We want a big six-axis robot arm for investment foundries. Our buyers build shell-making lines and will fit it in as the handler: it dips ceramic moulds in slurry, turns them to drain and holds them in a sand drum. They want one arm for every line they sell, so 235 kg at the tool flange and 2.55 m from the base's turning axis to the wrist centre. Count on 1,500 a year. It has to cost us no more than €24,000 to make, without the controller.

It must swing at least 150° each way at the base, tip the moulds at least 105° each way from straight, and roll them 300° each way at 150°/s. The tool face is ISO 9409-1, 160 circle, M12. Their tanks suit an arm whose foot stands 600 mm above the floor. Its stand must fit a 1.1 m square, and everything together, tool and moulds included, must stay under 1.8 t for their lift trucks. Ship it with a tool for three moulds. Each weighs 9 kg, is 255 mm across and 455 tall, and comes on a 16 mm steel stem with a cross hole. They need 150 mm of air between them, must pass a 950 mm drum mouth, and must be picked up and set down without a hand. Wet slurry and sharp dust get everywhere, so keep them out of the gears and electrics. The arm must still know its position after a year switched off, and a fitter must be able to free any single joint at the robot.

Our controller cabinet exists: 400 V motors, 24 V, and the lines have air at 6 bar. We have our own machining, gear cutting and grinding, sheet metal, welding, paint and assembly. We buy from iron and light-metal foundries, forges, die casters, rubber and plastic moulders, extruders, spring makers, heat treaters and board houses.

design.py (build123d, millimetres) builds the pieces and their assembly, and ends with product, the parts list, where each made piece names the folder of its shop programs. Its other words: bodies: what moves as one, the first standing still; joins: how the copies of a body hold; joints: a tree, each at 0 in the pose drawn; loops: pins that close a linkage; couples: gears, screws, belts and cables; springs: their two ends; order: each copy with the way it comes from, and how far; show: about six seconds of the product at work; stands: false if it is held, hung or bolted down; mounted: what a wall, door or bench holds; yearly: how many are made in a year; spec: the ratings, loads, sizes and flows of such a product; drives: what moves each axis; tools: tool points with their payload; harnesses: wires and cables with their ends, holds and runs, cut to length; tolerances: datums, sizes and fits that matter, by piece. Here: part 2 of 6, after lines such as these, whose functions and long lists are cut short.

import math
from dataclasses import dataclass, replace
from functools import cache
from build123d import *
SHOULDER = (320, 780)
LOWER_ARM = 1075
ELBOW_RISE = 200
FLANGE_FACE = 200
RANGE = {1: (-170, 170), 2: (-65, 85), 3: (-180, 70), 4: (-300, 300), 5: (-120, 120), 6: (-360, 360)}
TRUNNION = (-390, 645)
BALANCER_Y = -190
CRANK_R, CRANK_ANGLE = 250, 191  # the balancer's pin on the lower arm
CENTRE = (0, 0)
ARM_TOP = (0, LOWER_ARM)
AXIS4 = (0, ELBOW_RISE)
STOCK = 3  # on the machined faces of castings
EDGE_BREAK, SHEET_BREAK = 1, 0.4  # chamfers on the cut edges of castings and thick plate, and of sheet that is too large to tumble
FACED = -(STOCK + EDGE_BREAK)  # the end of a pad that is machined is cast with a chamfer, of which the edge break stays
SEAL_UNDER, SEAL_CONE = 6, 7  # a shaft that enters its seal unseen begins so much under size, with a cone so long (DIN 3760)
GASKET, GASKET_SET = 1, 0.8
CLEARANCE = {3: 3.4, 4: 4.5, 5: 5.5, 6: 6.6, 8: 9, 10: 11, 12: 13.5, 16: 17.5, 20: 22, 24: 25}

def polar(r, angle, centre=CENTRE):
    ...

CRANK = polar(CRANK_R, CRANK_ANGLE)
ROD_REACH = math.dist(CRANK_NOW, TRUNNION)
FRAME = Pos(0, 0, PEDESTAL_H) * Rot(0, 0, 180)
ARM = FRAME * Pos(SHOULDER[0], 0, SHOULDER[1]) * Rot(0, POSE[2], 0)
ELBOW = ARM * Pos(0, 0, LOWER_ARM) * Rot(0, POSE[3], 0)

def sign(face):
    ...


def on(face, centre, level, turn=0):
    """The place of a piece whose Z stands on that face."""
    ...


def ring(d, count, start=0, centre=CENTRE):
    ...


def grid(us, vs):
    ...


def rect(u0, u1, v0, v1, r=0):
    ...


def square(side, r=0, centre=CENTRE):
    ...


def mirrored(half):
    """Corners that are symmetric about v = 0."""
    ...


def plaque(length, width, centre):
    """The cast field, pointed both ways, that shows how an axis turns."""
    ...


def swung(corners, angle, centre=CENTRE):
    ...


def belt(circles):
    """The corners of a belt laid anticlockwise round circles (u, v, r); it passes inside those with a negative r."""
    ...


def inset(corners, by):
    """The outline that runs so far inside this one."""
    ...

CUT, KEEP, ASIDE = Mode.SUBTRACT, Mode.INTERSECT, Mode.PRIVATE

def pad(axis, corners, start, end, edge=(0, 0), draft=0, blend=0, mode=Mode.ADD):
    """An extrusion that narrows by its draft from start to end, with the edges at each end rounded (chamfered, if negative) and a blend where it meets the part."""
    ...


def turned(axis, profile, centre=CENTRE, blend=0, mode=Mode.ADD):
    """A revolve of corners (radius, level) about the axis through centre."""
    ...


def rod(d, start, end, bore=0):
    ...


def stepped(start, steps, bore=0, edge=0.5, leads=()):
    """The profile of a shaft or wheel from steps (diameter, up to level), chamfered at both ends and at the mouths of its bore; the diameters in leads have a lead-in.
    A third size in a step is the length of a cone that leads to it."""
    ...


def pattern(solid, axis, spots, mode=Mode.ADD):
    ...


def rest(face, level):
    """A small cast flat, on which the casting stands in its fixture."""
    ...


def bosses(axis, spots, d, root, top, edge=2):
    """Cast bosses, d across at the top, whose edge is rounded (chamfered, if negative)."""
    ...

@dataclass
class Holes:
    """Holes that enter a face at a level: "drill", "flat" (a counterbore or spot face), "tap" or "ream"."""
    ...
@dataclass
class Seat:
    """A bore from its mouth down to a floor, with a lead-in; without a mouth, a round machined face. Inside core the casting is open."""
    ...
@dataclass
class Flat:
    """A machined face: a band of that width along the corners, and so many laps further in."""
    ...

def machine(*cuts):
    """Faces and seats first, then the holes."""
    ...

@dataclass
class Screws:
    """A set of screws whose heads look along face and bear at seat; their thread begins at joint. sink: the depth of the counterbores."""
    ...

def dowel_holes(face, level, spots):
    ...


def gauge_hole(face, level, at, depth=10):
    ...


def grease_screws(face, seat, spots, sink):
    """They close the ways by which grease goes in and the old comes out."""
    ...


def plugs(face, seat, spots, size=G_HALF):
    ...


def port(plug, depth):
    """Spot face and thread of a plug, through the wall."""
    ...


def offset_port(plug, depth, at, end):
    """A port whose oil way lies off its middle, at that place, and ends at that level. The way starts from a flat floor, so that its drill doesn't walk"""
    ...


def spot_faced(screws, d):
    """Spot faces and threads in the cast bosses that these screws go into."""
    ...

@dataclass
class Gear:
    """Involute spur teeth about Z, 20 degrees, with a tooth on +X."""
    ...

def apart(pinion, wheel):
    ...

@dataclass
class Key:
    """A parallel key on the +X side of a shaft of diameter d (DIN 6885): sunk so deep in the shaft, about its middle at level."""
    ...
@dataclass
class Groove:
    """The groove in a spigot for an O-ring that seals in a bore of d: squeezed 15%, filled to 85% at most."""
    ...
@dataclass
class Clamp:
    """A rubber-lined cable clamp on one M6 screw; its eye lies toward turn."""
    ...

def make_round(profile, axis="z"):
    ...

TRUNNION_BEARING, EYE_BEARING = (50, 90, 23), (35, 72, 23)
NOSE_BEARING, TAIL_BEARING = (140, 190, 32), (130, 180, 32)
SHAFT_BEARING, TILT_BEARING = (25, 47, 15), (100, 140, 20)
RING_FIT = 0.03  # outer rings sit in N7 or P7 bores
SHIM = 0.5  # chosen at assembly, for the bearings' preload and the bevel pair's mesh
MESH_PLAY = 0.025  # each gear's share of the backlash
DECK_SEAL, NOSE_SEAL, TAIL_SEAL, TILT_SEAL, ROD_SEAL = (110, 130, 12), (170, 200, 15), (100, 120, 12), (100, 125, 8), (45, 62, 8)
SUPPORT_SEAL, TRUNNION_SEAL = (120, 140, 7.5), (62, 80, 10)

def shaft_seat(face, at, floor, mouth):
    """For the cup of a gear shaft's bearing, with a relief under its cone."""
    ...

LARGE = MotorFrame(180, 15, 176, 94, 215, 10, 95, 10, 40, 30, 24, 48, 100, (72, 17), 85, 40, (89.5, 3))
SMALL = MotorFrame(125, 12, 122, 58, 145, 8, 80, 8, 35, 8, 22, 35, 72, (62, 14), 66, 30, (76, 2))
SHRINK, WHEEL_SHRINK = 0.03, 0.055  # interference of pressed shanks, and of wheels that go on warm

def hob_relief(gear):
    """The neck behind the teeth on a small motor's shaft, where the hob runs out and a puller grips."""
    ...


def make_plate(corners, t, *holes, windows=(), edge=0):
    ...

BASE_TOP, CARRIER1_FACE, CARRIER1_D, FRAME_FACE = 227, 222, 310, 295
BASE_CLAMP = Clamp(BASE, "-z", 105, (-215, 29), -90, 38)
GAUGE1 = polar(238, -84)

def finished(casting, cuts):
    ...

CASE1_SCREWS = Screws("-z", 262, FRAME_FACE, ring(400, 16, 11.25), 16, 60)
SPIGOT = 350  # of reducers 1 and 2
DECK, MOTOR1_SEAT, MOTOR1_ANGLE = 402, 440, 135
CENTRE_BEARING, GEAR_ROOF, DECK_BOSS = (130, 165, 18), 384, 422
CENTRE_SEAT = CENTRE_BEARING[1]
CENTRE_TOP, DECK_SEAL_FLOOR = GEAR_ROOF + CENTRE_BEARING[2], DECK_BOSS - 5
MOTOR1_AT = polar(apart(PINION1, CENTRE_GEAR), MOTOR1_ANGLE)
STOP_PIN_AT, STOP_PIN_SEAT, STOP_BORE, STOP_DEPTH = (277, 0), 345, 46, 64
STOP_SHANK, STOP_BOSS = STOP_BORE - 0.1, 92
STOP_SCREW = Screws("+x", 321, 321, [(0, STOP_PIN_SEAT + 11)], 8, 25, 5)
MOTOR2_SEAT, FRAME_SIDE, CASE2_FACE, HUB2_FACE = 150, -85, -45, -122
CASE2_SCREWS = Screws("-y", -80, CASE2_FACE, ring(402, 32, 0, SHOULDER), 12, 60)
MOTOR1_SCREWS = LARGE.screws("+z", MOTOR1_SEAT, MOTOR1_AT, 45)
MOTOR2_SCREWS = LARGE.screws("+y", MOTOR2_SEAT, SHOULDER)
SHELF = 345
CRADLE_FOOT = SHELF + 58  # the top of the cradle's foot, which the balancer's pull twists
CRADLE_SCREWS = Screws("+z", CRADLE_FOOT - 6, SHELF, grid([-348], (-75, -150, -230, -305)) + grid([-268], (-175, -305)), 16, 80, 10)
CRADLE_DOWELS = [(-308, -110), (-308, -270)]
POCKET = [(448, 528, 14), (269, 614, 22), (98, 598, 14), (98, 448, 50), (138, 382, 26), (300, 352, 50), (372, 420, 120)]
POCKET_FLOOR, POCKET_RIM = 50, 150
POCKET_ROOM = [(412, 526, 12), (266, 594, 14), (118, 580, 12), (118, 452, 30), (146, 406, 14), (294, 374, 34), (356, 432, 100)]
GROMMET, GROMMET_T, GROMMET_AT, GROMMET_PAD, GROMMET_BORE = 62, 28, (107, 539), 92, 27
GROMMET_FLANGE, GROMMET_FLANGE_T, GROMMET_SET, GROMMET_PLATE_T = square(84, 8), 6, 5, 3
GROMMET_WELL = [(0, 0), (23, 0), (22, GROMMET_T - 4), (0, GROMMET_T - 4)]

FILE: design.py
GROMMET_X, GROMMET_FIXING = GROMMET_PAD - (GROMMET_FLANGE_T + GROMMET_SET) / 2, grid((-33, 33), (-33, 33))
GROMMET_SCREWS = Screws("-x", GROMMET_PAD - GROMMET_SET - GROMMET_PLATE_T, GROMMET_PAD, swung(GROMMET_FIXING, 0, GROMMET_AT), 5, 20)
GROMMET_PLATE_HOLES = [Holes("+z", GROMMET_PLATE_T, spots, d, GROMMET_PLATE_T) for spots, d in ((GROMMET_FIXING, CLEARANCE[GROMMET_SCREWS.d]), ([CENTRE], 50))]
COVER_FACE = POCKET_RIM + GASKET_SET
POCKET_SCREWS = Screws("+y", COVER_FACE + 6, POCKET_RIM, [(428, 527), (268, 603), (110, 588), (108, 465), (145, 392), (290, 366), (366, 432)], 6, 20, 8)
BOARD_LEVEL, BUTTON_BOARD_LEVEL = 62, 142
MEASUREMENT_BOARD_AT, BUTTON_BOARD_AT = (178, 520), (300, 496)
MEASUREMENT_BOARD, BUTTON_BOARD, BOARD_T = rect(-55, 55, -45, 45, 3), rect(-66, 66, -22, 46, 3), 1.6
MEASUREMENT_HOLES, BUTTON_HOLES = grid((-50, 50), (-40, 40)), [(-61, -16), (61, -16), (0, -16), (-20, 40), (61, 20)]
BUTTON_PITCH, BUTTON_H = 18, 13
BUTTONS = [((k - 2.5) * BUTTON_PITCH, 0) for k in range(6)]


def from_board(centre, spots):
    """Places on a board that faces +Y, in the frame's X and Z."""
    return [(centre[0] - u, centre[1] + v) for u, v in spots]


BOARD_SCREWS = Screws("+y", BOARD_LEVEL + BOARD_T, BOARD_LEVEL, from_board(MEASUREMENT_BOARD_AT, MEASUREMENT_HOLES), 4, 10)
BUTTON_BOARD_SCREWS = Screws("+y", BUTTON_BOARD_LEVEL + BOARD_T, BUTTON_BOARD_LEVEL, from_board(BUTTON_BOARD_AT, BUTTON_HOLES), 4, 10)
DRESS_SCREWS = Screws("+y", 102, 98, [(143, 784), (79, 784), (94, 680)], 8, 20)
HARNESS_BRACKET_SCREWS = Screws("-y", FRAME_SIDE - 9, FRAME_SIDE - 5, [(225, 385), (275, 385)], 8, 20)
DECK_CLAMP = Clamp(FRAME, "-x", 21.5, (29, 535), 180, BASE_CLAMP.d)
FRAME_CLAMP = Clamp(FRAME, "-x", 88, (125, 458), 90, 26)
FRAME_PLUGS = [plugs("+y", 82, [(429, 888), (318, 648), (318, 926)]), plugs("+y", 256, [(-24, 322)]), plugs("+z", MOTOR1_SEAT - 5, [(-240, 28)]), plugs("+y", 234, [(-80, 408)])]
DRAIN1_AT = (-21, 322)  # passes between two screws of the reducer
LEVEL1_AT = (-80, 405)
GAUGE2 = (78, 225)  # from axis 2
NOTCHES = [swung(rect(215, 270, -half, half, 8), angle, SHOULDER) for angle, half in ((5, 20), (94, 14))]
DAMPER2_ANGLE, DAMPER2_R = 73, 236
STOP2_ANGLES = (DAMPER2_ANGLE - RANGE[2][1] - 17, DAMPER2_ANGLE - RANGE[2][0] + 17)
FRAME_CUTS = [
    Seat("-z", CENTRE, 510, FRAME_FACE, core=340), Seat("-z", CENTRE, SPIGOT, FRAME_FACE + 20, FRAME_FACE, SPIGOT),
    Flat("+z", [(-18, 122), (-128, 238), (-236, 160), (-266, 15), (-130, 8)], MOTOR1_SEAT, 63, 2), Flat("+z", rect(-175, -160, 60, 120), MOTOR1_SEAT, 63), LARGE.seat("+z", MOTOR1_SEAT, MOTOR1_AT, 28),
    Seat("-z", CENTRE, CENTRE_SEAT, CENTRE_TOP + 1, GEAR_ROOF, 128), Seat("-z", CENTRE, DECK_SEAL[1], DECK_SEAL_FLOOR, CENTRE_TOP + 1, 114),
    Flat("+z", [(-256, -165), (-256, -378), (-350, -378), (-350, 20), (-328, 20), (-328, -60)], SHELF, 63),
    Flat("+z", rect(-310, -296, -340, -130), SHELF, 63),
    Seat("-y", SHOULDER, 436, CASE2_FACE, core=340), Seat("-y", SHOULDER, SPIGOT, CASE2_FACE + 20, CASE2_FACE, SPIGOT),
    Flat("+y", square(140, 0, SHOULDER), MOTOR2_SEAT, 63, 2), LARGE.seat("+y", MOTOR2_SEAT, SHOULDER, 28), Flat("+y", inset(POCKET, 10), POCKET_RIM, 40),
    CASE1_SCREWS.tapped, CASE2_SCREWS.tapped, MOTOR1_SCREWS.tapped, MOTOR2_SCREWS.tapped, CRADLE_SCREWS.tapped, POCKET_SCREWS.tapped, Holes("+z", SHELF, CRADLE_DOWELS, 12, 16, "ream"),
    Seat("-z", STOP_PIN_AT, 50, STOP_PIN_SEAT, STOP_PIN_SEAT - 16, lead_in=False), Seat("-z", STOP_PIN_AT, STOP_BORE, STOP_PIN_SEAT + STOP_DEPTH, STOP_PIN_SEAT, lead_in=False), *port(STOP_SCREW, STOP_SCREW.length),
    *spot_faced(BOARD_SCREWS, 16), *spot_faced(Screws("+y", BOARD_LEVEL, BOARD_LEVEL, BUTTON_BOARD_SCREWS.spots, 4, 8), 16),
    *spot_faced(DRESS_SCREWS, 30), *spot_faced(HARNESS_BRACKET_SCREWS, 30), DECK_CLAMP.screw.tapped, FRAME_CLAMP.screw.tapped, GROMMET_SCREWS.tapped,
    *port(FRAME_PLUGS[0], 32), *offset_port(FRAME_PLUGS[1], 18, DRAIN1_AT, 172), *port(FRAME_PLUGS[2], 34),
    *offset_port(FRAME_PLUGS[3], 16, LEVEL1_AT, 170), gauge_hole("-z", FRAME_FACE, GAUGE1, 58),
    Holes("+y", 48, swung([GAUGE2], 0, SHOULDER), 34, 22, "flat"), Holes("+y", 26, swung([GAUGE2], 0, SHOULDER), 18, 115, "ream")]  # guides the shank of the gauge


def shoulder_oil_room():
    with BuildPart() as room:
        turned("y", [(0, -90), (221, -90), (219, CASE2_FACE - STOCK), (172, CASE2_FACE - STOCK), (172, -27), (180, -27), (182, -3, 8), (213, -3, 6), (215, -30, 8), (236, -30, 8), (236, 14, 8), (160, 56, 10), (152, 72, 8), (44.5, 75), (44.5, 160), (0, 160)], SHOULDER)
        pad("y", square(158, 16, SHOULDER), 66, 124, edge=(0, 6))  # cores out the motor's seat
        for notch in NOTCHES:  # the wall runs on, 12 thick, under the notches and round the gauge's hole
            pad("y", inset(notch, -12), -35, 60, mode=CUT)
        turned("y", rod(58, -35, 60), swung([GAUGE2], 0, SHOULDER)[0], mode=CUT)
    return room.part


def frame_casting():
    oil_room = shoulder_oil_room()
    with BuildPart() as frame:
        turned("y", [(0, FRAME_SIDE), (252, FRAME_SIDE, 8), (250, 24, 16), (174, 66, 10), (168, 85, 7), (0, 90)], SHOULDER)
        pad("y", square(194, 24, SHOULDER), 80, MOTOR2_SEAT + STOCK, edge=(0, FACED), draft=3, blend=10)
        pad("y", [(88, 325), (240, 325), (368, 410, 110), (532, 628, 30), (510, 760), (78, 760), (78, 660, 60), (104, 500, 200)], FRAME_SIDE + 2, 35, edge=(14, 18))  # column
        pad("y", [(48, 745, 14), (48, 900, 14), (150, 975, 60), (260, 1015, 14), (200, 745, 14)], -78, 20, edge=(10, 10))  # rear shoulder
        pad("y", swung([(190, -58), (266, -34, 14), (266, 70, 14), (190, 100)], 72, SHOULDER), -76, 42, edge=(8, 8))  # crest
        for angle, side in zip(STOP2_ANGLES, (-1, 1)):
            pad("y", swung(rect(222, 249, *sorted((0, side * 50)), 5), angle, SHOULDER), -70, -127, edge=(0, 4))
        turned("z", [(0, FRAME_FACE - STOCK), (248, FRAME_FACE - STOCK, 4), (251, 343, 10), (218, 356, 20), (180, DECK, 20), (104, DECK, 6), (98, DECK_BOSS, 6), (0, DECK_BOSS)])
        pad("z", [(18, 122, 16), (-128, 272, 16), (-262, 178, 180), (-292, -8, 16), (-122, -16, 16)], 338, MOTOR1_SEAT + STOCK, edge=(12, FACED), draft=1.5)  # seat of motor 1
        pad("z", [(-150, 70, 20), (-374, 44, 20), (-374, -402, 30), (-232, -402, 30), (-20, -190, 20)], 300, 341, edge=(8, 6))  # shelf of the cradle
        pad("z", [(-236, -155, 12), (-236, -396, 24), (-370, -396, 24), (-370, 40, 16), (-302, 40, 12), (-302, -50, 12)], 330, SHELF + STOCK, edge=(0, FACED))
        pad("y", inset(POCKET, -4), 0, POCKET_RIM + STOCK, edge=(10, FACED), draft=1.5)
        bosses("y", DRESS_SCREWS.spots, 24, 0, DRESS_SCREWS.joint + STOCK)
        bosses("y", HARNESS_BRACKET_SCREWS.spots, 24, -70, HARNESS_BRACKET_SCREWS.joint - STOCK)
        bosses("y", FRAME_PLUGS[1].spots, 38, 230, 260)
        pad("y", rect(-112, -56, 340, 432, 8), 150, FRAME_PLUGS[3].seat + 4, edge=(0, 3))  # pad of the level plug
        pad("z", rect(-14, 46, 150, 228, 16), 340, DECK - 2, edge=(0, 3), draft=10)  # buttress on the deck
        pad("y", [(10, 390), (135, 390), (135, 444), (97, 444), (76, 410, 50), (10, DECK + 1)], 96, 124)  # rib from the pocket to the deck
        pad("z", [(170, 0), (300, 0), (296, 70, 40), (240, 136, 40), (170, 142, 12)], 386, 342, edge=(0, 8), draft=3)  # ledge under the pocket
        add(pad("x", plaque(80, 28, (0, 319)), 230, 260, mode=ASIDE).moved(Rot(0, 0, 115)) & turned("z", rod(504, 300, 340), mode=ASIDE))
        bosses("x", [DECK_CLAMP.at], 26, 112, DECK_CLAMP.level)
        bosses("x", [FRAME_CLAMP.at], 26, 108, FRAME_CLAMP.level)
        pad("x", rect(GROMMET_AT[0] - 45, POCKET_RIM + STOCK, GROMMET_AT[1] - 45, GROMMET_AT[1] + 45, 6), 104, GROMMET_PAD)
        rest("+z", 1044)
        rest("+y", 260)
        # oil rooms and the board pocket
        add(oil_room, mode=CUT)
        turned("z", [(0, 285), (172, 285), (172, 313), (180, 313), (180, 339, 4), (210, 339, 4), (160, GEAR_ROOF, 8), (CENTRE_BEARING[1] / 2 - STOCK, GEAR_ROOF),
                     (CENTRE_BEARING[1] / 2 - STOCK, CENTRE_TOP - 2), (62, CENTRE_TOP - 2), (62, DECK_SEAL_FLOOR - STOCK), (58, DECK_SEAL_FLOOR - STOCK), (58, 430), (0, 430)], mode=CUT)
        pad("z", rect(4, 28, 140, 207, 8), 342, GEAR_ROOF - 2, edge=(0, 4), draft=3, mode=CUT)  # under the buttress
        turned("z", [(0, 342), (50, 342, 6), (52, 414), (44.5, 414), (44.5, 450), (0, 450)], MOTOR1_AT, mode=CUT)
        pad("z", [(-18, 122, 14), (-130, 232, 14), (-240, 160, 100), (-264, 10, 14), (-128, 10, 14)], 347, 408, edge=(8, 8), mode=CUT)
        pad("y", POCKET_ROOM, POCKET_RIM + 5, POCKET_FLOOR, edge=(0, 5), mode=CUT)
        pad("x", square(GROMMET, 20, GROMMET_AT), 80, 130, mode=CUT)
        pad("y", [(125, 406, 16), (330, 406, 16), (448, 546, 10), (235, 516, 100), (100, 640, 8), (122, 500, 100)], -90, 22, edge=(0, 5), draft=1, mode=CUT)
        pad("y", [(192, 440), (192, 374, 6), (222, 344, 6), (238, 344, 6), (256, 362, 6), (256, 440)], -62, 30, mode=CUT)
        pad("y", [(60, 820, 4), (60, 894, 8), (122, 940, 4)], -90, -12, mode=CUT)
        for notch in NOTCHES:
            pad("y", notch, 60, 12, mode=CUT)
        bosses("z", [STOP_PIN_AT], STOP_BOSS, STOP_PIN_SEAT + STOP_DEPTH + 12, STOP_PIN_SEAT - STOCK)
        turned("z", rod(STOP_BORE - 2 * STOCK, STOP_PIN_SEAT - 2 * STOCK, STOP_PIN_SEAT + STOP_DEPTH - STOCK), STOP_PIN_AT, mode=CUT)  # the socket is cored
        bosses("y", BOARD_SCREWS.spots + BUTTON_BOARD_SCREWS.spots, 10, POCKET_FLOOR - 2, BOARD_LEVEL + STOCK)
    return frame.part


def make_frame():
    return finished(frame_casting(), FRAME_CUTS)


COVER_TOP = COVER_FACE + 16
HATCH_AT = (256, 428)
HATCH, HATCH_T = rect(-64, 64, -32, 32, 6), 2
HATCH_HOLES = Holes("+z", HATCH_T, grid((-38, 38), (-26, 26)), 4.5, HATCH_T)
HATCH_WINDOW, HATCH_FACE = rect(-56, 56, -20, 20, 6), COVER_TOP + GASKET_SET
HATCH_GASKET_HOLES = Holes("+z", GASKET, HATCH_HOLES.spots, 4.5, GASKET)
HATCH_SCREWS = Screws("+y", HATCH_FACE + HATCH_T, COVER_TOP, from_board(HATCH_AT, HATCH_HOLES.spots), 4, 12)
GUARD, GUARD_H = rect(-72, 72, -26, 26, 26), 16
GUARD_HOLES = Holes("+z", 2, grid((-36, 36), [33]), 4.5, 2)
GUARD_SCREWS = Screws("+y", COVER_TOP + 2, COVER_TOP, from_board(BUTTON_BOARD_AT, GUARD_HOLES.spots), 4, 12)
CAP_BORE, CAP_SUNK, CAP_H = 14, 8, 7  # a rubber cap seals each button, below the cover's face
POCKET_PLUG = plugs("+y", COVER_TOP - 6, [(196, 503)])
POCKET_COVER_CUTS = [
    Flat("-y", inset(POCKET, 10), COVER_FACE), Flat("+y", [(362, 516), (198, 516), (205, 410), (308, 410)], COVER_TOP, 63, 2),
    *POCKET_SCREWS.through, Holes("+y", COVER_TOP, HATCH_SCREWS.spots + GUARD_SCREWS.spots, HATCH_SCREWS.d, 12, "tap"), *port(POCKET_PLUG, 14),
    Holes("+y", COVER_TOP, from_board(BUTTON_BOARD_AT, BUTTONS), CAP_BORE, CAP_SUNK, "flat"), Holes("+y", COVER_TOP - CAP_SUNK, from_board(BUTTON_BOARD_AT, BUTTONS), 9, 5)]


def pocket_cover_casting():
    with BuildPart() as cover:
        pad("y", POCKET, COVER_FACE - STOCK, COVER_FACE + 12, edge=(FACED, 6), draft=3)
        pad("y", [(435, 526, 8), (268, 606, 14), (106, 591, 8), (106, 486, 6), (407, 486, 6)], COVER_FACE + 8, COVER_FACE + 14, draft=20)  # raised field for the labels
        pad("y", [(388, 540, 10), (174, 540, 10), (174, 480, 10), (184, 455, 10), (184, 390, 10), (322, 390, 10), (388, 496, 10)], COVER_FACE + 8, COVER_TOP + STOCK, edge=(0, FACED), draft=10)
        pad("y", POCKET_ROOM, COVER_FACE - STOCK, COVER_FACE + 6, edge=(0, 3), draft=5, mode=CUT)
        pad("y", rect(HATCH_AT[0] - 56, HATCH_AT[0] + 56, HATCH_AT[1] - 20, HATCH_AT[1] + 20, 6), COVER_FACE, COVER_TOP + 5, draft=3, mode=CUT)
        bosses("y", POCKET_PLUG.spots, 36, COVER_FACE + 8, COVER_FACE + 1)
    return cover.part


def make_pocket_cover():
    return finished(pocket_cover_casting(), POCKET_COVER_CUTS)


def make_battery_hatch():
    return make_plate(HATCH, HATCH_T, HATCH_HOLES)


def make_hatch_gasket():
    return make_plate(HATCH, GASKET, HATCH_GASKET_HOLES, windows=[HATCH_WINDOW])


def make_pocket_grommet():
    with BuildPart() as grommet:
        pad("z", GROMMET_FLANGE, 0, GROMMET_FLANGE_T, draft=2)
        pad("z", square(GROMMET + 2, 21), 0, GROMMET_T, edge=(0, 2), draft=1.5)
        turned("z", GROMMET_WELL, mode=CUT)
        turned("z", [(0, GROMMET_T - 4), (GROMMET_BORE / 2, GROMMET_T - 4), (GROMMET_BORE / 2 + 0.2, GROMMET_T), (0, GROMMET_T)], mode=CUT)
        pattern(turned("z", [(0, 0), (4, 0), (4.2, GROMMET_FLANGE_T), (0, GROMMET_FLANGE_T)], mode=ASIDE), "z", GROMMET_FIXING, CUT)
    return grommet.part


def make_potting():  # it also fills the gaps between the cables; drawn round their bundle
    return make_round([(r or GROMMET_BORE / 2, z) for r, z in GROMMET_WELL])


def make_grommet_plate():
    return make_plate(GROMMET_FLANGE, GROMMET_PLATE_T, *GROMMET_PLATE_HOLES)


def make_battery():
    with BuildPart() as pack:
        pad("x", rect(-16, 16, 0, 28, 8), -30, 30)
    return pack.part


def guard_room():
    return pad("z", inset(GUARD, 3), 0, GUARD_H - 3, edge=(0, 4), draft=4, mode=ASIDE)


def make_button_guard():
    """A flap that is lifted on the web along its top edge; it touches no button."""
    with BuildPart() as guard:
        pad("z", GUARD, 0, GUARD_H, edge=(0, 7), draft=4)
        pad("z", rect(-46, 46, 20, 40, 4), 0, 2, draft=2)
        pad("z", rect(-30, 30, 31, 39, 3), 1, 5, edge=(0, 2), draft=4)
        add(guard_room(), mode=CUT)
        machine(GUARD_HOLES)
    return guard.part


def cap_room():
    return turned("z", [(0, 0), (5.7, 0), (5.4, CAP_H - 1), (0, CAP_H - 1)], mode=ASIDE)


def make_button_cap():
    tip = BUTTON_BOARD_SCREWS.seat + BUTTON_H + 0.4 - COVER_TOP + CAP_SUNK
    with BuildPart() as cap:
        turned("z", [(0, 0), (CAP_BORE / 2 + 0.25, 0), (CAP_BORE / 2 + 0.1, CAP_H, 0.5), (0, CAP_H)])
        add(cap_room(), mode=CUT)
        turned("z", [(0, tip), (1.8, tip), (2.1, CAP_H - 0.5), (0, CAP_H - 0.5)])
    return cap.part


def gasket_holes(screws):
    return Holes("+z", GASKET, screws.spots, CLEARANCE[screws.d], GASKET)


def make_pocket_gasket():
    return make_plate(POCKET, GASKET, gasket_holes(POCKET_SCREWS), windows=[POCKET_ROOM])


def make_measurement_board():
    return make_plate(MEASUREMENT_BOARD, BOARD_T, Holes("+z", BOARD_T, MEASUREMENT_HOLES, 4.3, BOARD_T))


def make_brake_release_board():
    return make_plate(BUTTON_BOARD, BOARD_T, Holes("+z", BOARD_T, BUTTON_HOLES, 4.3, BOARD_T))

SPACER_H = BUTTON_BOARD_LEVEL - BOARD_LEVEL
SPACER_THREAD = Holes("+z", SPACER_H, [CENTRE], 4, 10, "tap")


def make_board_spacer():
    with BuildPart() as spacer:
        pad("z", ring(8, 6), 0, SPACER_H)
        turned("z", rod(4, -8, 0))
        machine(SPACER_THREAD)
    return spacer.part


# ---------------------------------------------------------------- balancer: origin between the trunnions, X toward the arm
BALANCER_R, BALANCER_REAR, BALANCER_NOSE, SPRING_SEAT = 180, -170, 376, 357
ROD_D, ROD_SHORTEST = 45, math.dist(SHOULDER, TRUNNION) - CRANK_R
PISTON_BACK, PISTON_FACE, EYE_END = -637, -623, -92  # from the middle of the eye
SPRING_FITTED = SPRING_SEAT - ROD_REACH - PISTON_FACE
# Of ground 51CrV4 bar, coiled hot, hardened and tempered to 1,500 MPa, shot-peened and preset
# Together 64 N/mm: 18 kN with the arm upright, 36 kN and 8.6 kN m about axis 2 at full lean.
# With ground ends they are solid at 192, 189 and 187; their room is 237 at full lean, and 216 with the damper squeezed by 16.
# Each is drawn as the tube that it fills; the middle one is to be wound left-hand, so that they can't mesh
OUTER_SPRING, MIDDLE_SPRING, INNER_SPRING = (326, 26, 5.4, 770), (264, 21, 7, 800), (212, 17, 9, 820)  # outside, wire, active coils, free length
BOSS_FACE, EAR_IN, EAR_SHOULDER, EAR_OUT = 203, 208, 220, 270
END_FLANGE = [(*polar(r, lobe + a), radius) for lobe in (90, 210, 330) for r, a, radius in ((207, -21, 24), (208, 0, 150), (207, 21, 24), (201, 60, 170))]
END_SCREWS = Screws("-x", BALANCER_REAR - 19, BALANCER_REAR, [polar(186, lobe + a) for lobe in (90, 210, 330) for a in (-16, 0, 16)], 12, 40, 5)
END_CAP_FACE = BALANCER_REAR - 24
CAP_WASHER_T = 1.6
END_CAP_SCREWS = Screws("-x", END_CAP_FACE - 4 - CAP_WASHER_T, END_CAP_FACE, ring(164, 4, 20), 6, 16)
END_CAP_THREAD = 12  # the drill stays out of the spring room


def both_sides(make):
    return [cut for face in ("+y", "-y") for cut in make(face, sign(face))]


TRUNNION_SCREWS = both_sides(lambda face, s: [Screws(face, s * 237, s * 191, [CENTRE], 16, 65)])
BALANCER_CUTS = [
    Seat("-x", CENTRE, 418, BALANCER_REAR, core=330), Seat("+x", CENTRE, 100, BALANCER_NOSE, core=48), Seat("+x", CENTRE, ROD_SEAL[1], BALANCER_NOSE - 14, BALANCER_NOSE, 48), Seat("+x", CENTRE, 55, 274, BALANCER_NOSE - 14, 55, lead_in=False),
    *both_sides(lambda face, s: [Seat(face, CENTRE, 100, s * BOSS_FACE), Seat(face, CENTRE, 50, s * 191, s * BOSS_FACE)]),
    END_SCREWS.tapped, *[Holes(s.face, s.joint, s.spots, s.d, 28, "tap") for s in TRUNNION_SCREWS], Holes("+y", 12, [(95, 194)], 14, 24)]


def balancer_room():
    return turned("x", [(0, -260), (168, -260), (168, SPRING_SEAT, 4), (40, SPRING_SEAT, 8), (37, 276, 4), (24.5, 276), (24.5, 450), (0, 450)], mode=ASIDE)


def balancer_casting():
    with BuildPart() as housing:
        turned("x", [(0, -165), (BALANCER_R, -165), (BALANCER_R, SPRING_SEAT + 4, 14), (152, SPRING_SEAT + 14, 20), (49, SPRING_SEAT + 15, 4), (45, BALANCER_NOSE + STOCK), (0, BALANCER_NOSE + STOCK)])
        for s in (1, -1):
            turned("y", [(0, s * 160), (54, s * 160), (45, s * (BOSS_FACE + STOCK), 2), (0, s * (BOSS_FACE + STOCK))], blend=10)
        pad("y", rect(-12, 12, 40, 72, 8), -196, 196, edge=(4, 4))  # a lug over each boss
        pad("y", [(50, 170), (140, 170), (122, 213, 12), (68, 213, 12)], -10, 10, edge=(4, 4))  # lifting eye
        pad("x", END_FLANGE, BALANCER_REAR - STOCK, -135, edge=(0, 8))
        turned("x", [(0, -145), (183, -145), (183, -130, 10), (176, -95), (0, -95)])
        add(balancer_room(), mode=CUT)
    return housing.part


def make_balancer_housing():
    return finished(balancer_casting(), BALANCER_CUTS)


END_COVER_CUTS = [Seat("+x", CENTRE, 430, BALANCER_REAR, core=310), Seat("-x", CENTRE, 200, END_CAP_FACE, core=100), *END_SCREWS.through,
                  Holes("-x", END_CAP_FACE, END_CAP_SCREWS.spots, END_CAP_SCREWS.d, END_CAP_THREAD, "tap")]


def end_cover_casting():
    with BuildPart() as cover:
        pad("x", END_FLANGE, BALANCER_REAR + STOCK, BALANCER_REAR - 21, edge=(0, 5), draft=2)
        turned("x", [(0, -185), (100, -185), (94, END_CAP_FACE - STOCK), (0, END_CAP_FACE - STOCK)])
        turned("x", [(0, -165), (164, -165), (158, -177, 5), (58, -177, 4), (55, -205), (0, -205)], mode=CUT)
    return cover.part


def make_balancer_end_cover():
    return finished(end_cover_casting(), END_COVER_CUTS)


END_CAP = [(0, 0), (90, 0), (89.8, 4, 1), (68, 4, 3), (62, 18, 10), (42, 27, 10), (0, 27)]
END_CAP_ROOM = [(0, 0), (65, 0), (59, 15, 6), (41, 23, 6), (0, 23)]
END_CAP_HOLES = Holes("+z", 4, ring(164, 4), CLEARANCE[6], 4)
ROD_BUSH = stepped(-92, [(55.05, -6), (61.8, 0)], ROD_D + 0.08, 1)  # runs in the grease of the spring room
TRUNNION_PIN = stepped(0.5, [(49.98, 52), (60, 58)], edge=1)[:-2] + [(13, 58), (13, 46), (8.75, 46), (8.75, 0.5)]  # stays off its floor, so that the screw clamps the bearing
TRUNNION_SHIM = 1  # chosen at assembly, so that the bearings keep their end play
TRUNNION_SPACER = stepped(0, [(TRUNNION_SEAL[0], EAR_SHOULDER - BOSS_FACE - TRUNNION_SHIM)], 50.2, 1)
# The pin's head slides in the far lug, and its screw clamps the spacers and the inner ring on a machined boss of the near lug.
LUG_GAP, LUG_T, EYE_STACK, EYE_HEAD, EYE_WIDTH, EYE_R = 66, 25, 60, 52, 50, 48
EYE_PIN_FITS = [EYE_BEARING[0] - 0.02, EYE_HEAD - 0.03]
EYE_PIN = stepped(-41, [(EYE_PIN_FITS[0], EYE_STACK / 2), (EYE_PIN_FITS[1], 56)], edge=1, leads=EYE_PIN_FITS)[:-2] + [(10, 56), (10, 24), (6.75, 24), (6.75, -41)]
EYE_SPACER = stepped(0, [(45, (EYE_STACK - EYE_BEARING[2]) / 2)], 35.2)
EYE_GREASE = [grease_screws(face, sign(face) * 44, [CENTRE], 5) for face in ("+z", "-z")]
EYE_RING = stepped(0, [(72.05, 13)], 45.4)
ROD_START, PISTON_HUB = PISTON_BACK + 32, PISTON_BACK + 67
PISTON_SCREW = Screws("-x", PISTON_BACK + 4, ROD_START, [CENTRE], 20, 70, 4)
ROD_THREADS = [PISTON_SCREW.tapped, Holes("+x", EYE_END, [CENTRE], 24, 40, "tap")]
PISTON_CUTS = [Seat("-x", CENTRE, 270, PISTON_BACK), Seat("+x", CENTRE, ROD_D + 0.05, ROD_START, PISTON_HUB), *PISTON_SCREW.through]
EYE_CUTS = [*both_sides(lambda face, s: [Seat(face, CENTRE, 104, s * EYE_WIDTH / 2, core=50)]), Seat("-y", CENTRE, EYE_BEARING[1] - RING_FIT, EYE_BEARING[2] / 2, -EYE_WIDTH / 2, 54),
            Seat("-y", CENTRE, ROD_SEAL[1], 26, EYE_BEARING[2] / 2, ROD_SEAL[1], lead_in=False), Holes("-x", EYE_END - STOCK, [CENTRE], 50, STOCK, "flat"), Holes("-x", EYE_END, [CENTRE], 24, 36, "tap"),
            *[cut for screw in EYE_GREASE for cut in port(screw, 11)]]


def make_balancer_cap():
    with BuildPart() as cap:
        turned("z", END_CAP)
        turned("z", END_CAP_ROOM, mode=CUT)
        machine(END_CAP_HOLES)
    return cap.part


def make_rod_bush():
    return make_round(ROD_BUSH)


def make_trunnion_pin():
    return make_round(TRUNNION_PIN)


def make_trunnion_spacer():
    return make_round(TRUNNION_SPACER)


def make_eye_pin():
    return make_round(EYE_PIN)


def make_eye_spacer():
    return make_round(EYE_SPACER)


def make_eye_ring():
    return make_round(EYE_RING)


def make_piston_rod():
    return finished(make_round(rod(ROD_D, ROD_START, EYE_END), "x"), ROD_THREADS)


def piston_casting():
    return make_round([(0, PISTON_BACK - STOCK), (163, PISTON_BACK - STOCK), (162, PISTON_FACE, 3), (86, PISTON_FACE), (82, PISTON_FACE + 18, 4), (42, PISTON_HUB - 25, 10), (38, PISTON_HUB, 4), (0, PISTON_HUB)], "x")


def make_piston():
    return finished(piston_casting(), PISTON_CUTS)


def eye_casting():
    half = EYE_WIDTH / 2 + STOCK
    with BuildPart() as eye:
        turned("y", [(0, -half), (EYE_R - 2, -half, 3), (EYE_R + 1, 0, 100), (EYE_R - 2, half, 3), (0, half)])
        turned("x", [(0, EYE_END - STOCK), (22.5, EYE_END - STOCK), (24, -34), (0, -34)])
        turned("y", rod(56, -40, 40), mode=CUT)
    return eye.part


def make_rod_eye():
    return finished(eye_casting(), EYE_CUTS)


def make_spring(outside, wire, *_):
    return make_round(rod(outside, 0, SPRING_FITTED, outside - 2 * wire))


EAR_GREASE = grease_screws("+z", TRUNNION[1] + 58, grid([TRUNNION[0]], [BALANCER_Y + s * y for s in (1, -1) for y in (EAR_SHOULDER + TRUNNION_BEARING[2] / 2, 251)]), 2)
EAR_BOSSES = grid((-366, -328), [430])
CRADLE_CUTS = [
    Flat("-z", [(-258, -160), (-258, -380), (-356, -380), (-356, 24), (-322, 24), (-322, -60)], SHELF, 63), Flat("-z", rect(-314, -300, -340, -120), SHELF, 63),
    *both_sides(lambda face, s: [Seat(face, TRUNNION, TRUNNION_BEARING[1] - RING_FIT, BALANCER_Y + s * EAR_SHOULDER, BALANCER_Y + s * EAR_OUT, 72),
                                 Seat(face, TRUNNION, TRUNNION_SEAL[1], BALANCER_Y + s * (EAR_IN - 1), BALANCER_Y + s * EAR_SHOULDER, TRUNNION_SEAL[1], lead_in=False)]), *port(EAR_GREASE, 16),
    *CRADLE_SCREWS.through, Holes("-z", SHELF, CRADLE_DOWELS, 12, 16, "ream")]
EAR_BRACKET_SCREWS = Screws("-y", BALANCER_Y - EAR_OUT - 12, BALANCER_Y - EAR_OUT - 8, [(-372, 560), (-338, 510)], 8, 20)
CRADLE_CUTS += [*spot_faced(EAR_BRACKET_SCREWS, 32), Holes("-y", EAR_BRACKET_SCREWS.joint - STOCK, EAR_BOSSES, 10, 18, "tap")]


def cradle_casting():
    ear = belt([(*TRUNNION, 62), (-358, 374, 22), (-322, 372, 20), (-328, 580, 36)])
    with BuildPart() as cradle:
        pad("z", [(-234, -150, 14), (-234, -400, 40), (-296, -454, 14), (-384, -454, 14), (-384, 74, 14), (-298, 74, 14), (-298, -50, 30)], SHELF + 4, CRADLE_FOOT, edge=(4, 9))
        pad("z", [(-238, -155, 12), (-238, -396, 24), (-376, -396, 12), (-376, 40, 12), (-302, 40, 12), (-302, -52, 12)], SHELF + 10, SHELF - STOCK, edge=(0, FACED))
        for s in (1, -1):
            inner, shoulder, outer = (BALANCER_Y + s * y for y in (EAR_IN, EAR_SHOULDER + STOCK, EAR_OUT))
            pad("y", ear, inner, outer, edge=(9, 12))
            pad("x", [(inner + s * 20, 370), (inner - s * 70, 370), (inner - s * 70, CRADLE_FOOT + 3), (inner - s * 14, CRADLE_FOOT + 27, 50), (inner + s * 20, CRADLE_FOOT + 157)], -366, -312, edge=(6, 6))
            turned("y", [(0, inner - s), (37, inner - s), (37, shoulder), (42, shoulder), (42, outer + s), (0, outer + s)], TRUNNION, mode=CUT)
        bosses("y", EAR_BRACKET_SCREWS.spots + EAR_BOSSES, 26, BALANCER_Y - EAR_OUT + 5, EAR_BRACKET_SCREWS.joint - STOCK)
        rest("+z", TRUNNION[1] + 60)
    return cradle.part


def make_cradle():
    return finished(cradle_casting(), CRADLE_CUTS)


# ---------------------------------------------------------------- reducers of axes 2, 3 and 6
RATIO2, RATIO3, RATIO6 = 242.73, 270.176, 125.8
MOTOR3_SEAT, CASE3_FACE, HUB3_FACE, HUB3_D, SPIGOT3 = -30, -135, -215, 272, 283
HUB2_SCREWS = Screws("-y", -150, HUB2_FACE, ring(340, 20, 9), 16, 50, 6)
CASE3_SCREWS = Screws("-y", -170, CASE3_FACE, ring(306, 24, 7.5), 12, 60)
CLUSTER = [polar(r, step * (k - (count - 1) / 2)) for r, count, step in ((121, 5, 10.5), (101, 4, 12.5), (81, 2, 16)) for k in range(count)]
CLUSTER_ANGLES, WASHER_T = (30, 150, 270), 3
HUB3_SCREWS = Screws("-y", -245, HUB3_FACE, [s for a in CLUSTER_ANGLES for s in swung(CLUSTER, a)], 12, 50)
WASHER_PLATE = mirrored([(66, 22, 6), (112, 62, 8), (130, 48, 8), (137, 0, 100)])
WASHER_HOLES = Holes("+z", WASHER_T, CLUSTER, 13.5, WASHER_T)
MOTOR6_X, CASE6_FACE, HUB6_FACE, HUB6_D, SPIGOT6 = 55, 110, 177, 150, 154
CASE6_SCREWS = Screws("+x", 135, CASE6_FACE, ring(176, 18, 10), 8, 40)
HUB6_SCREWS = Screws("+x", FLANGE_FACE - 10, HUB6_FACE, [polar(63, a + d) for a in (100, 220, 340) for d in (-27, -9, 9, 27)], 8, 25, 10)
HUB6_DOWEL = [polar(63, 40)]
HUB2_RING, HUB3_RING, HUB6_RING = Groove(225, HUB2_FACE - 3, 2), Groove(HUB3_D, HUB3_FACE + 7, 3), Groove(HUB6_D, HUB6_FACE - 10, 2)
INPUT2, INPUT3, INPUT6 = Gear(2, 14, 230, 258, 0.3), Gear(1.75, 13, 152, 178, 0.3), Gear(1.25, 14, 98, 116, 0.3)


def planet_stage(face, centre, level, gear, teeth, start):
    """The pocket in a carrier's face, with the three planet gears on their crankshafts."""
    s, reach = sign(face), gear.module * (gear.teeth + teeth) / 2
    d = 2 * reach - gear.tip - 1
    for at in ring(2 * reach, 3, start, centre):
        turned(face, rod(d + 6, level + s, level - s * 28), at, mode=CUT)
    for at in ring(2 * reach, 3, start, centre):
        turned(face, [(0, level - s * 29), (d / 5, level - s * 29), (d / 5, level - s * 24), (d / 2, level - s * 24), (d / 2, level - s * 9), (d / 6, level - s * 9), (d / 6, level - s * 4), (0, level - s * 4)], at)


def make_reducer2_case():
    with BuildPart() as case:
        turned("y", stepped(-93, [(376, CASE2_SCREWS.seat), (428, CASE2_FACE), (SPIGOT - 0.08, 26)], 310.1, 1), SHOULDER)
        turned("y", rod(330.1, -75.05, 10.05), SHOULDER, mode=CUT)  # main bearings
        Groove(SPIGOT, CASE2_FACE + 9, 5.7).cut("y", SHOULDER)
        machine(*CASE2_SCREWS.through)
    return case.part


def make_reducer2_carrier():
    with BuildPart() as carrier:
        turned("y", stepped(HUB2_FACE - 6, [(224.95, HUB2_FACE), (376, -94), (310, -75), (330, 10), (310, 32)], 40, 1))
        turned("y", rod(200, HUB2_FACE - 7, -114), mode=CUT)
        planet_stage("-y", CENTRE, -114, INPUT2, 54, 90)
        HUB2_RING.cut("y")
        machine(HUB2_SCREWS.tapped)
    return carrier.part


def make_reducer3_case():
    with BuildPart() as case:
        turned("y", stepped(-182, [(284, CASE3_SCREWS.seat), (328, CASE3_FACE), (SPIGOT3 - 0.08, -84)], 245.1, 1))
        turned("y", rod(262.1, -172.05, -97.95), mode=CUT)  # main bearings
        Groove(SPIGOT3, CASE3_FACE + 8, 3.53).cut("y")
        machine(*CASE3_SCREWS.through)
    return case.part


def make_reducer3_carrier():
    with BuildPart() as carrier:
        turned("y", stepped(HUB3_FACE, [(HUB3_D - 0.05, -183), (245, -172), (262, -98), (245, -80)], 38, 1))
        planet_stage("-y", CENTRE, HUB3_FACE, INPUT3, 52, 90)
        HUB3_RING.cut("y")
        machine(HUB3_SCREWS.tapped)
    return carrier.part


def make_reducer6_case():
    with BuildPart() as case:
        turned("x", stepped(84, [(SPIGOT6 - 0.04, CASE6_FACE), (192, CASE6_SCREWS.seat), (160, 154)], 128.1, 1))
        turned("x", rod(140.1, 93.95, 144.05), mode=CUT)  # main bearings
        Groove(SPIGOT6, CASE6_FACE - 6, 2).cut("x")
        machine(*CASE6_SCREWS.through)
    return case.part


def make_reducer6_carrier():
    with BuildPart() as carrier:
        turned("x", stepped(82, [(128, 94), (140, 144), (128, 155), (HUB6_D - 0.04, HUB6_FACE)], 30, 1))
        planet_stage("+x", CENTRE, HUB6_FACE, INPUT6, 36, 40)
        HUB6_RING.cut("x")
        machine(HUB6_SCREWS.tapped, dowel_holes("+x", HUB6_FACE, HUB6_DOWEL))
    return carrier.part


# ---------------------------------------------------------------- lower arm: origin on axis 2
ARM_CIRCLES = [(0, 0, 205), (-470, 250, 698), (0, LOWER_ARM, 168), (-85, 925, 98), (-345, 310, -250)]
ARM_WALL = 15
ARM_FRONT_VIEW = [(-145, -300), (-145, 520, 800), (-196, 880, 300), (-196, 1300), (-268, 1300), (-274, 1130, 120), (-376, 985, 70), (-372, 790, 500), (-292, 370, 500), (-304, -300)]
LUG_NEAR, EYE_FACE = BALANCER_Y + LUG_GAP / 2, BALANCER_Y + EYE_STACK / 2
EYE_SCREW = Screws("-y", BALANCER_Y - 24, BALANCER_Y + 42, [CRANK], 12, 80)
ARM_BOSSES = grid((-22, 134), (424, 577))
DAMPER_LENGTH = 42
DAMPER2_PLACES = [Rot(0, -DAMPER2_ANGLE, 0) * on(face, (DAMPER2_R, -116), sign(face) * 22) for face in ("+z", "-z")]
DAMPER3_ANGLE, DAMPER3_R = 235, 218
GAUGE3 = polar(200, DAMPER3_ANGLE)
DAMPER3_PLACES = [Pos(0, 0, LOWER_ARM) * Rot(0, -DAMPER3_ANGLE, 0) * on(face, (DAMPER3_R, -196), sign(face) * 22) for face in ("+z", "-z")]
DAMPER_SCREW = Screws("+z", 8, 0, [CENTRE], 6, 16)
DAMPER_SLEEVE = stepped(0, [(8.4, 6.5), (13, DAMPER_SCREW.seat)], 6.4, 0.2)
ARM_LOW_CLAMP = Clamp(ARM, "-y", -215, (25, 105), 180, 30)
ARM_TOP_CLAMP = Clamp(ARM, "-y", -295, (25, LOWER_ARM - 15), 180, 30)
ARM_DRESS_CLAMPS = [Clamp(ARM, "-y", -335, (70, 500), 180, 26), Clamp(ARM, "-y", -384, (60, 880), 180, 26)]
ARM_PLUG = plugs("-y", -241, [(0, LOWER_ARM + 92)])
ARM_CUTS = [
    Seat("+y", CENTRE, 408, HUB2_FACE, core=215), Seat("+y", CENTRE, 225, HUB2_FACE - 8, HUB2_FACE, 225), Seat("+y", ARM_TOP, HUB3_D, HUB3_FACE, -201, 60),
    Seat("-y", ARM_TOP, 282, HUB3_SCREWS.seat + WASHER_T, core=116),
    *HUB2_SCREWS.through, Holes("-y", HUB3_SCREWS.seat + WASHER_T, swung(HUB3_SCREWS.spots, 0, ARM_TOP), CLEARANCE[12], 28),
    Seat("-y", CRANK, EYE_HEAD, EYE_FACE, BALANCER_Y - LUG_GAP / 2 - LUG_T), Seat("-y", CRANK, EYE_BEARING[0], EYE_SCREW.joint, EYE_FACE, lead_in=False), Holes("-y", EYE_SCREW.joint, [CRANK], 12, 21, "tap"),
    gauge_hole("+y", -90, GAUGE2), gauge_hole("+y", -172, swung([GAUGE3], 0, ARM_TOP)[0]),
    Holes("+y", -132, ARM_BOSSES, 36, STOCK, "flat"), Holes("+y", -135, ARM_BOSSES, 12, 14, "tap"), *port(ARM_PLUG, 24),
    *[cut for clamp in (ARM_LOW_CLAMP, ARM_TOP_CLAMP, *ARM_DRESS_CLAMPS) for cut in clamp.cuts]]


def arm_body(wall, front_view, radius):
    with BuildPart() as body:
        pad("y", belt([(x, z, r - wall) for x, z, r in ARM_CIRCLES]), -100, -400)
        pad("x", front_view, -300, 300, mode=KEEP)
        fillet(edges(Select.NEW), radius)
    return body.part


def arm_casting():
    inside = inset(ARM_FRONT_VIEW, ARM_WALL)
    with BuildPart() as room:
        add(arm_body(ARM_WALL, inside, 12))
        turned("y", [(0, -150), (290, -150), (262, -226, 20), (210, -248, 20), (0, -248)], ARM_TOP, mode=CUT)
        pad("z", square(900), LOWER_ARM - 95, 1400, mode=CUT)
        pad("z", square(900), 60, -400, mode=CUT)
    with BuildPart() as arm:
        add(arm_body(0, ARM_FRONT_VIEW, 22))
        turned("y", [(0, -150), (282, -150), (252, -206, 20), (250, -222, 6), (166, -222, 8), (158, -201, 6), (0, -201)], ARM_TOP, mode=CUT)  # room for the elbow
        turned("y", [(0, -170), (201, -170), (199, HUB2_FACE - EDGE_BREAK), (199 + FACED, HUB2_FACE + STOCK), (0, HUB2_FACE + STOCK)])
        lug = belt([(*CRANK, 50), (*polar(150, CRANK_ANGLE + 28), 40), (*polar(150, CRANK_ANGLE - 28), 40)])
        for start in (LUG_NEAR, LUG_NEAR - LUG_GAP - LUG_T):
            pad("y", lug, start, start + LUG_T, edge=(4, 4))
        turned("y", rod(2 * EYE_R + 8, LUG_NEAR - 0.5, LUG_NEAR - LUG_GAP + 0.5), CRANK, mode=CUT)
        bosses("y", [CRANK], 47, LUG_NEAR + 2, EYE_FACE - STOCK)
        pad("y", swung(rect(214, 290, -22, 22, 2), DAMPER2_ANGLE), -150, -90, edge=(0, 3))  # carries the dampers
        pad("y", swung(mirrored([(276, 0, 200), (252, 88, 8), (272, 98, 8), (306, 0, 200)]), DAMPER2_ANGLE), -150, -96, edge=(0, 6))
        pad("y", swung(rect(188, 248, -22, 22, 4), DAMPER3_ANGLE, ARM_TOP), -228, -172, edge=(0, 3))
        bosses("y", ARM_BOSSES, 28, -160, -132, FACED)
        pad("y", plaque(84, 34, (72, 348)), -147, -143, draft=20)
        for x, y, z in ((-115, -182, 236), (-180, -250, 1030)):  # locating pads on the rear edge
            pad("x", rect(y - 15, y + 15, z - 20, z + 20, 12), x + 22, x, edge=(0, 2), draft=5)
        for clamp in ARM_DRESS_CLAMPS:
            bosses("y", [clamp.at], 26, clamp.level + 22, clamp.level - STOCK, FACED)
        add(room.part, mode=CUT)
        turned("y", [(0, -153), (187, -153, 2), (189, -330), (0, -330)], mode=CUT)
        turned("y", [(0, HUB3_SCREWS.seat), (142, HUB3_SCREWS.seat), (146, -400), (0, -400)], ARM_TOP, mode=CUT)
        turned("y", [(0, -110), (109.5, -110), (109.5, -134, 3), (0, -137)], mode=CUT)
        turned("y", [(0, -190), (133, -190), (133, HUB3_FACE + STOCK), (0, HUB3_FACE + STOCK)], ARM_TOP, mode=CUT)
        trefoil = belt([c for a in CLUSTER_ANGLES for c in ((*polar(76, a, ARM_TOP), -22), (*polar(72, a + 60, ARM_TOP), 46))])
        pad("y", trefoil, -205, -222, mode=CUT)  # oil way over the planet gears
        pad("y", rect(22, 90, 455, 548, 26), -130, -175, mode=CUT)  # core window
        bosses("y", [ARM_LOW_CLAMP.at], 26, -150, ARM_LOW_CLAMP.level - STOCK, FACED)
        bosses("y", [ARM_TOP_CLAMP.at], 26, -240, ARM_TOP_CLAMP.level - STOCK, FACED)
    return arm.part


def make_lower_arm():
    with BuildPart() as arm:
        add(arm_casting())
        machine(*ARM_CUTS)
        add([DAMPER_SCREW.tapped.tools()[0].moved(place) for place in DAMPER2_PLACES + DAMPER3_PLACES], mode=CUT)
    return arm.part


def make_washer_plate():
    return make_plate(WASHER_PLATE, WASHER_T, WASHER_HOLES)


def damper_hole():
    return turned("z", [(0, 0), (4.1, 0), (4.3, 6.5), (7, 6.5), (9, DAMPER_LENGTH), (0, DAMPER_LENGTH)], mode=ASIDE)


def make_damper():
    with BuildPart() as damper:
        pad("z", square(38, 9), 0, DAMPER_LENGTH, edge=(0, 4), draft=4)
        add(damper_hole(), mode=CUT)
    return damper.part


# ---------------------------------------------------------------- elbow housing and axis 4: origin on axis 3
# Gears and shafts of axis 4 have their Z toward the rear, from axis 3, but the motor's pinion from the motor's seat
MOTOR4_SEAT, CASE4_RIM, CASE4_BACK = -135, -205, -268
PINION4, WHEEL4 = Gear(1.5, 11, 28.5, 52, 0.45, 0.05), Gear(1.5, 112, 166, 186, -0.45, 0.05)
SHAFT4, TUBE_WHEEL = Gear(3, 12, 190, 238, 0.3, MESH_PLAY), Gear(3, 90, 194, 234, -0.3, MESH_PLAY)
SHAFT4_AT = (apart(SHAFT4, TUBE_WHEEL), ELBOW_RISE)
MOTOR4_AT = (SHAFT4_AT[0] + apart(PINION4, WHEEL4), ELBOW_RISE)
KEY4, TUBE_KEY = Key(27, 8, 7, 18, 4, 176), Key(110, 28, 10, 63, 7, 195)
JOURNAL = SHAFT_BEARING[0] + 0.02
PINION4_PROFILE = stepped(SMALL.shaft_h - SMALL.bore_depth + 2, [(SMALL.bore + SHRINK, SMALL.shaft_h), (25, PINION4.start), (PINION4.tip, PINION4.end)])  # its collar stops on the motor's shaft
PINION4_RELIEF = hob_relief(PINION4)
WHEEL4_PROFILE = stepped(WHEEL4.start, [(WHEEL4.tip, WHEEL4.end)], KEY4.d)
SHAFT4_PROFILE = stepped(143, [(JOURNAL, 158), (KEY4.d + WHEEL_SHRINK, WHEEL4.end), (30, SHAFT4.start), (SHAFT4.tip, SHAFT4.end), (30, 241), (JOURNAL, 256)])
TUBE_WHEEL_PROFILE = stepped(158, [(132, TUBE_WHEEL.start), (TUBE_WHEEL.tip, TUBE_WHEEL.end), (140, 238)], TUBE_KEY.d)
# The wheel is shrunk on, and the nut clamps it and the spacer hard on the shaft's shoulder; a shim under the spacer sets the taper bearings.
TUBE_SHOULDER = 147
TUBE_SPACER = stepped(TUBE_SHOULDER, [(129.8, 150 + SHIM), (144, 158)], 110.3)
TUBE_SEAT, TUBE_WEB, TUBE_HEAD = 278, 30, NOSE_SEAL[0] - 0.05
NOSE_JOURNAL, TAIL_JOURNAL, WHEEL_SEAT = NOSE_BEARING[0] + 0.03, TAIL_BEARING[0] + 0.02, TUBE_KEY.d + 0.09
TUBE_FITS = [TUBE_HEAD, NOSE_JOURNAL, TAIL_JOURNAL, WHEEL_SEAT, TAIL_SEAL[0]]
TUBE_SHAFT = stepped(-TUBE_SEAT, [(TUBE_HEAD, -247), (NOSE_JOURNAL, -211), (136, 110), (TAIL_JOURNAL, TUBE_SHOULDER), (WHEEL_SEAT, 236), (105, 258), (TAIL_SEAL[0], 297), (TAIL_SEAL[0] - SEAL_UNDER, 306, SEAL_CONE)], 80, 1, TUBE_FITS[1:4])
TUBE_SCREWS = Screws("+x", TUBE_SEAT + TUBE_WEB, TUBE_SEAT, ring(124, 16, 236.25)[:14], 12, 50)  # inside the tube; the dowel stands in the gap, behind the clamp's boss
TUBE_DOWEL = [polar(62, 202.5)]
LOCKNUT_THREAD = {"d": 105, "pitch": 2, "from": [0, 0, 258], "to": [0, 0, 238]}
KM21, KM6 = (105, 126, 140, 18, 12, 5), (30, 38, 45, 7, 5, 2)  # shaft nuts: thread, neck, outside, width, and the slots' width and depth
NOSE, NOSE_SHOULDER, TAIL_SHOULDER = 268, 215, -118
CASE4 = belt([(*AXIS4, 168), (150, 135, 62), (312, 158, 34), (312, 246, 34), (150, 312, 58)])
CASE4_ROOM = inset(CASE4, 23)
COVER4_SCREWS = Screws("-x", CASE4_RIM - 16, CASE4_RIM, [polar(157, a, AXIS4) for a in range(90, 271, 36)] + [(160, 358), (250, 311), (331, 258), (331, 145), (165, 86)], 8, 30, 4)
COVER4_DOWELS = [polar(157, 180, AXIS4), (335, 200)]
MOTOR3_SCREWS = LARGE.screws("+y", MOTOR3_SEAT, CENTRE)
MOTOR4_SCREWS = SMALL.screws("+x", MOTOR4_SEAT, MOTOR4_AT)
NOSE_PLATE_AT, NOSE_PLATE, NOSE_PLATE_T = (190, ELBOW_RISE), square(108, 8), 4
NOSE_PLATE_HOLES = Holes("+z", NOSE_PLATE_T, ring(120, 4, 45) + [(42, 0)], 6.6, NOSE_PLATE_T)
NOSE_PLATE_SCREWS = Screws("+y", 140, 136, ring(120, 4, 45, NOSE_PLATE_AT), 6, 16)
VALVE_PLATE_SCREWS = Screws("+y", -34, -38, [(70, -122), (70, -152)], 8, 20)
LOAD_PADS = grid((95, 150), (-38, 38))
NOSE_CLAMP = Clamp(ELBOW, "+z", 340, (205, -25), 0, 30)
NOSE_DRESS_CLAMP = Clamp(ELBOW, "-y", -134, (250, 235), 0, 26)
SIDE_CLAMP = Clamp(ELBOW, "+y", NOSE_PLATE_SCREWS.seat, polar(42, 0, NOSE_PLATE_AT), 0, 26)
LINE_CLAMP = Clamp(ELBOW, "+y", 120, (245, 125), -20, 10)
CASE4_CLAMP = Clamp(ELBOW, "-z", 98, (-168, 250), 90, 20)
TAIL_CLAMP = Clamp(ELBOW, "-x", -330, (110, 180), 90, 20)
ELBOW_PLUGS = [plugs("+z", 330, [(-60, 0)]), plugs("+y", -42, [(-40, -118)])]
STOP3_ANGLES = (DAMPER3_ANGLE + RANGE[3][1] + 18.5, DAMPER3_ANGLE + RANGE[3][0] - 18.5)
ELBOW_CUTS = [
    Seat("-y", CENTRE, 332, CASE3_FACE, core=272), Seat("-y", CENTRE, SPIGOT3, CASE3_FACE + 18, CASE3_FACE, SPIGOT3),
    Flat("+y", square(166, 2), MOTOR3_SEAT, 20, 4), LARGE.seat("+y", MOTOR3_SEAT, CENTRE, 26), Flat("+y", square(92, 0, NOSE_PLATE_AT), NOSE_PLATE_SCREWS.joint, 50, 2),
    Seat("+x", AXIS4, 266, NOSE, core=180), Seat("+x", AXIS4, NOSE_SEAL[1], NOSE - 17, NOSE, 184), Seat("+x", AXIS4, NOSE_BEARING[1] - RING_FIT, NOSE_SHOULDER, NOSE - 17, 176),
    Flat("+x", square(110, 2, MOTOR4_AT), MOTOR4_SEAT, 20, 3), SMALL.seat("+x", MOTOR4_SEAT, MOTOR4_AT, 2),
    Flat("-x", inset(CASE4, 11), CASE4_RIM), Seat("-x", AXIS4, TAIL_BEARING[1] - RING_FIT, TAIL_SHOULDER, -153, 166), *shaft_seat("-x", SHAFT4_AT, -143, -158),
    Seat("-x", MOTOR4_AT, SMALL.pilot, MOTOR4_SEAT + 4, -153, SMALL.pilot, lead_in=False), gauge_hole("-y", -162, GAUGE3, 25), gauge_hole("+z", ELBOW_RISE + 128, (NOSE - 14, 0)),
    CASE3_SCREWS.tapped, MOTOR3_SCREWS.tapped, MOTOR4_SCREWS.tapped, COVER4_SCREWS.tapped, dowel_holes("-x", CASE4_RIM, COVER4_DOWELS), NOSE_PLATE_SCREWS.tapped,
    *spot_faced(VALVE_PLATE_SCREWS, 30), Holes("+z", 365, LOAD_PADS, 12, 20, "tap"), *port(ELBOW_PLUGS[0], 22), *port(ELBOW_PLUGS[1], 38),
    SIDE_CLAMP.screw.tapped, LINE_CLAMP.screw.tapped, *NOSE_CLAMP.cuts, *NOSE_DRESS_CLAMP.cuts, *CASE4_CLAMP.cuts]
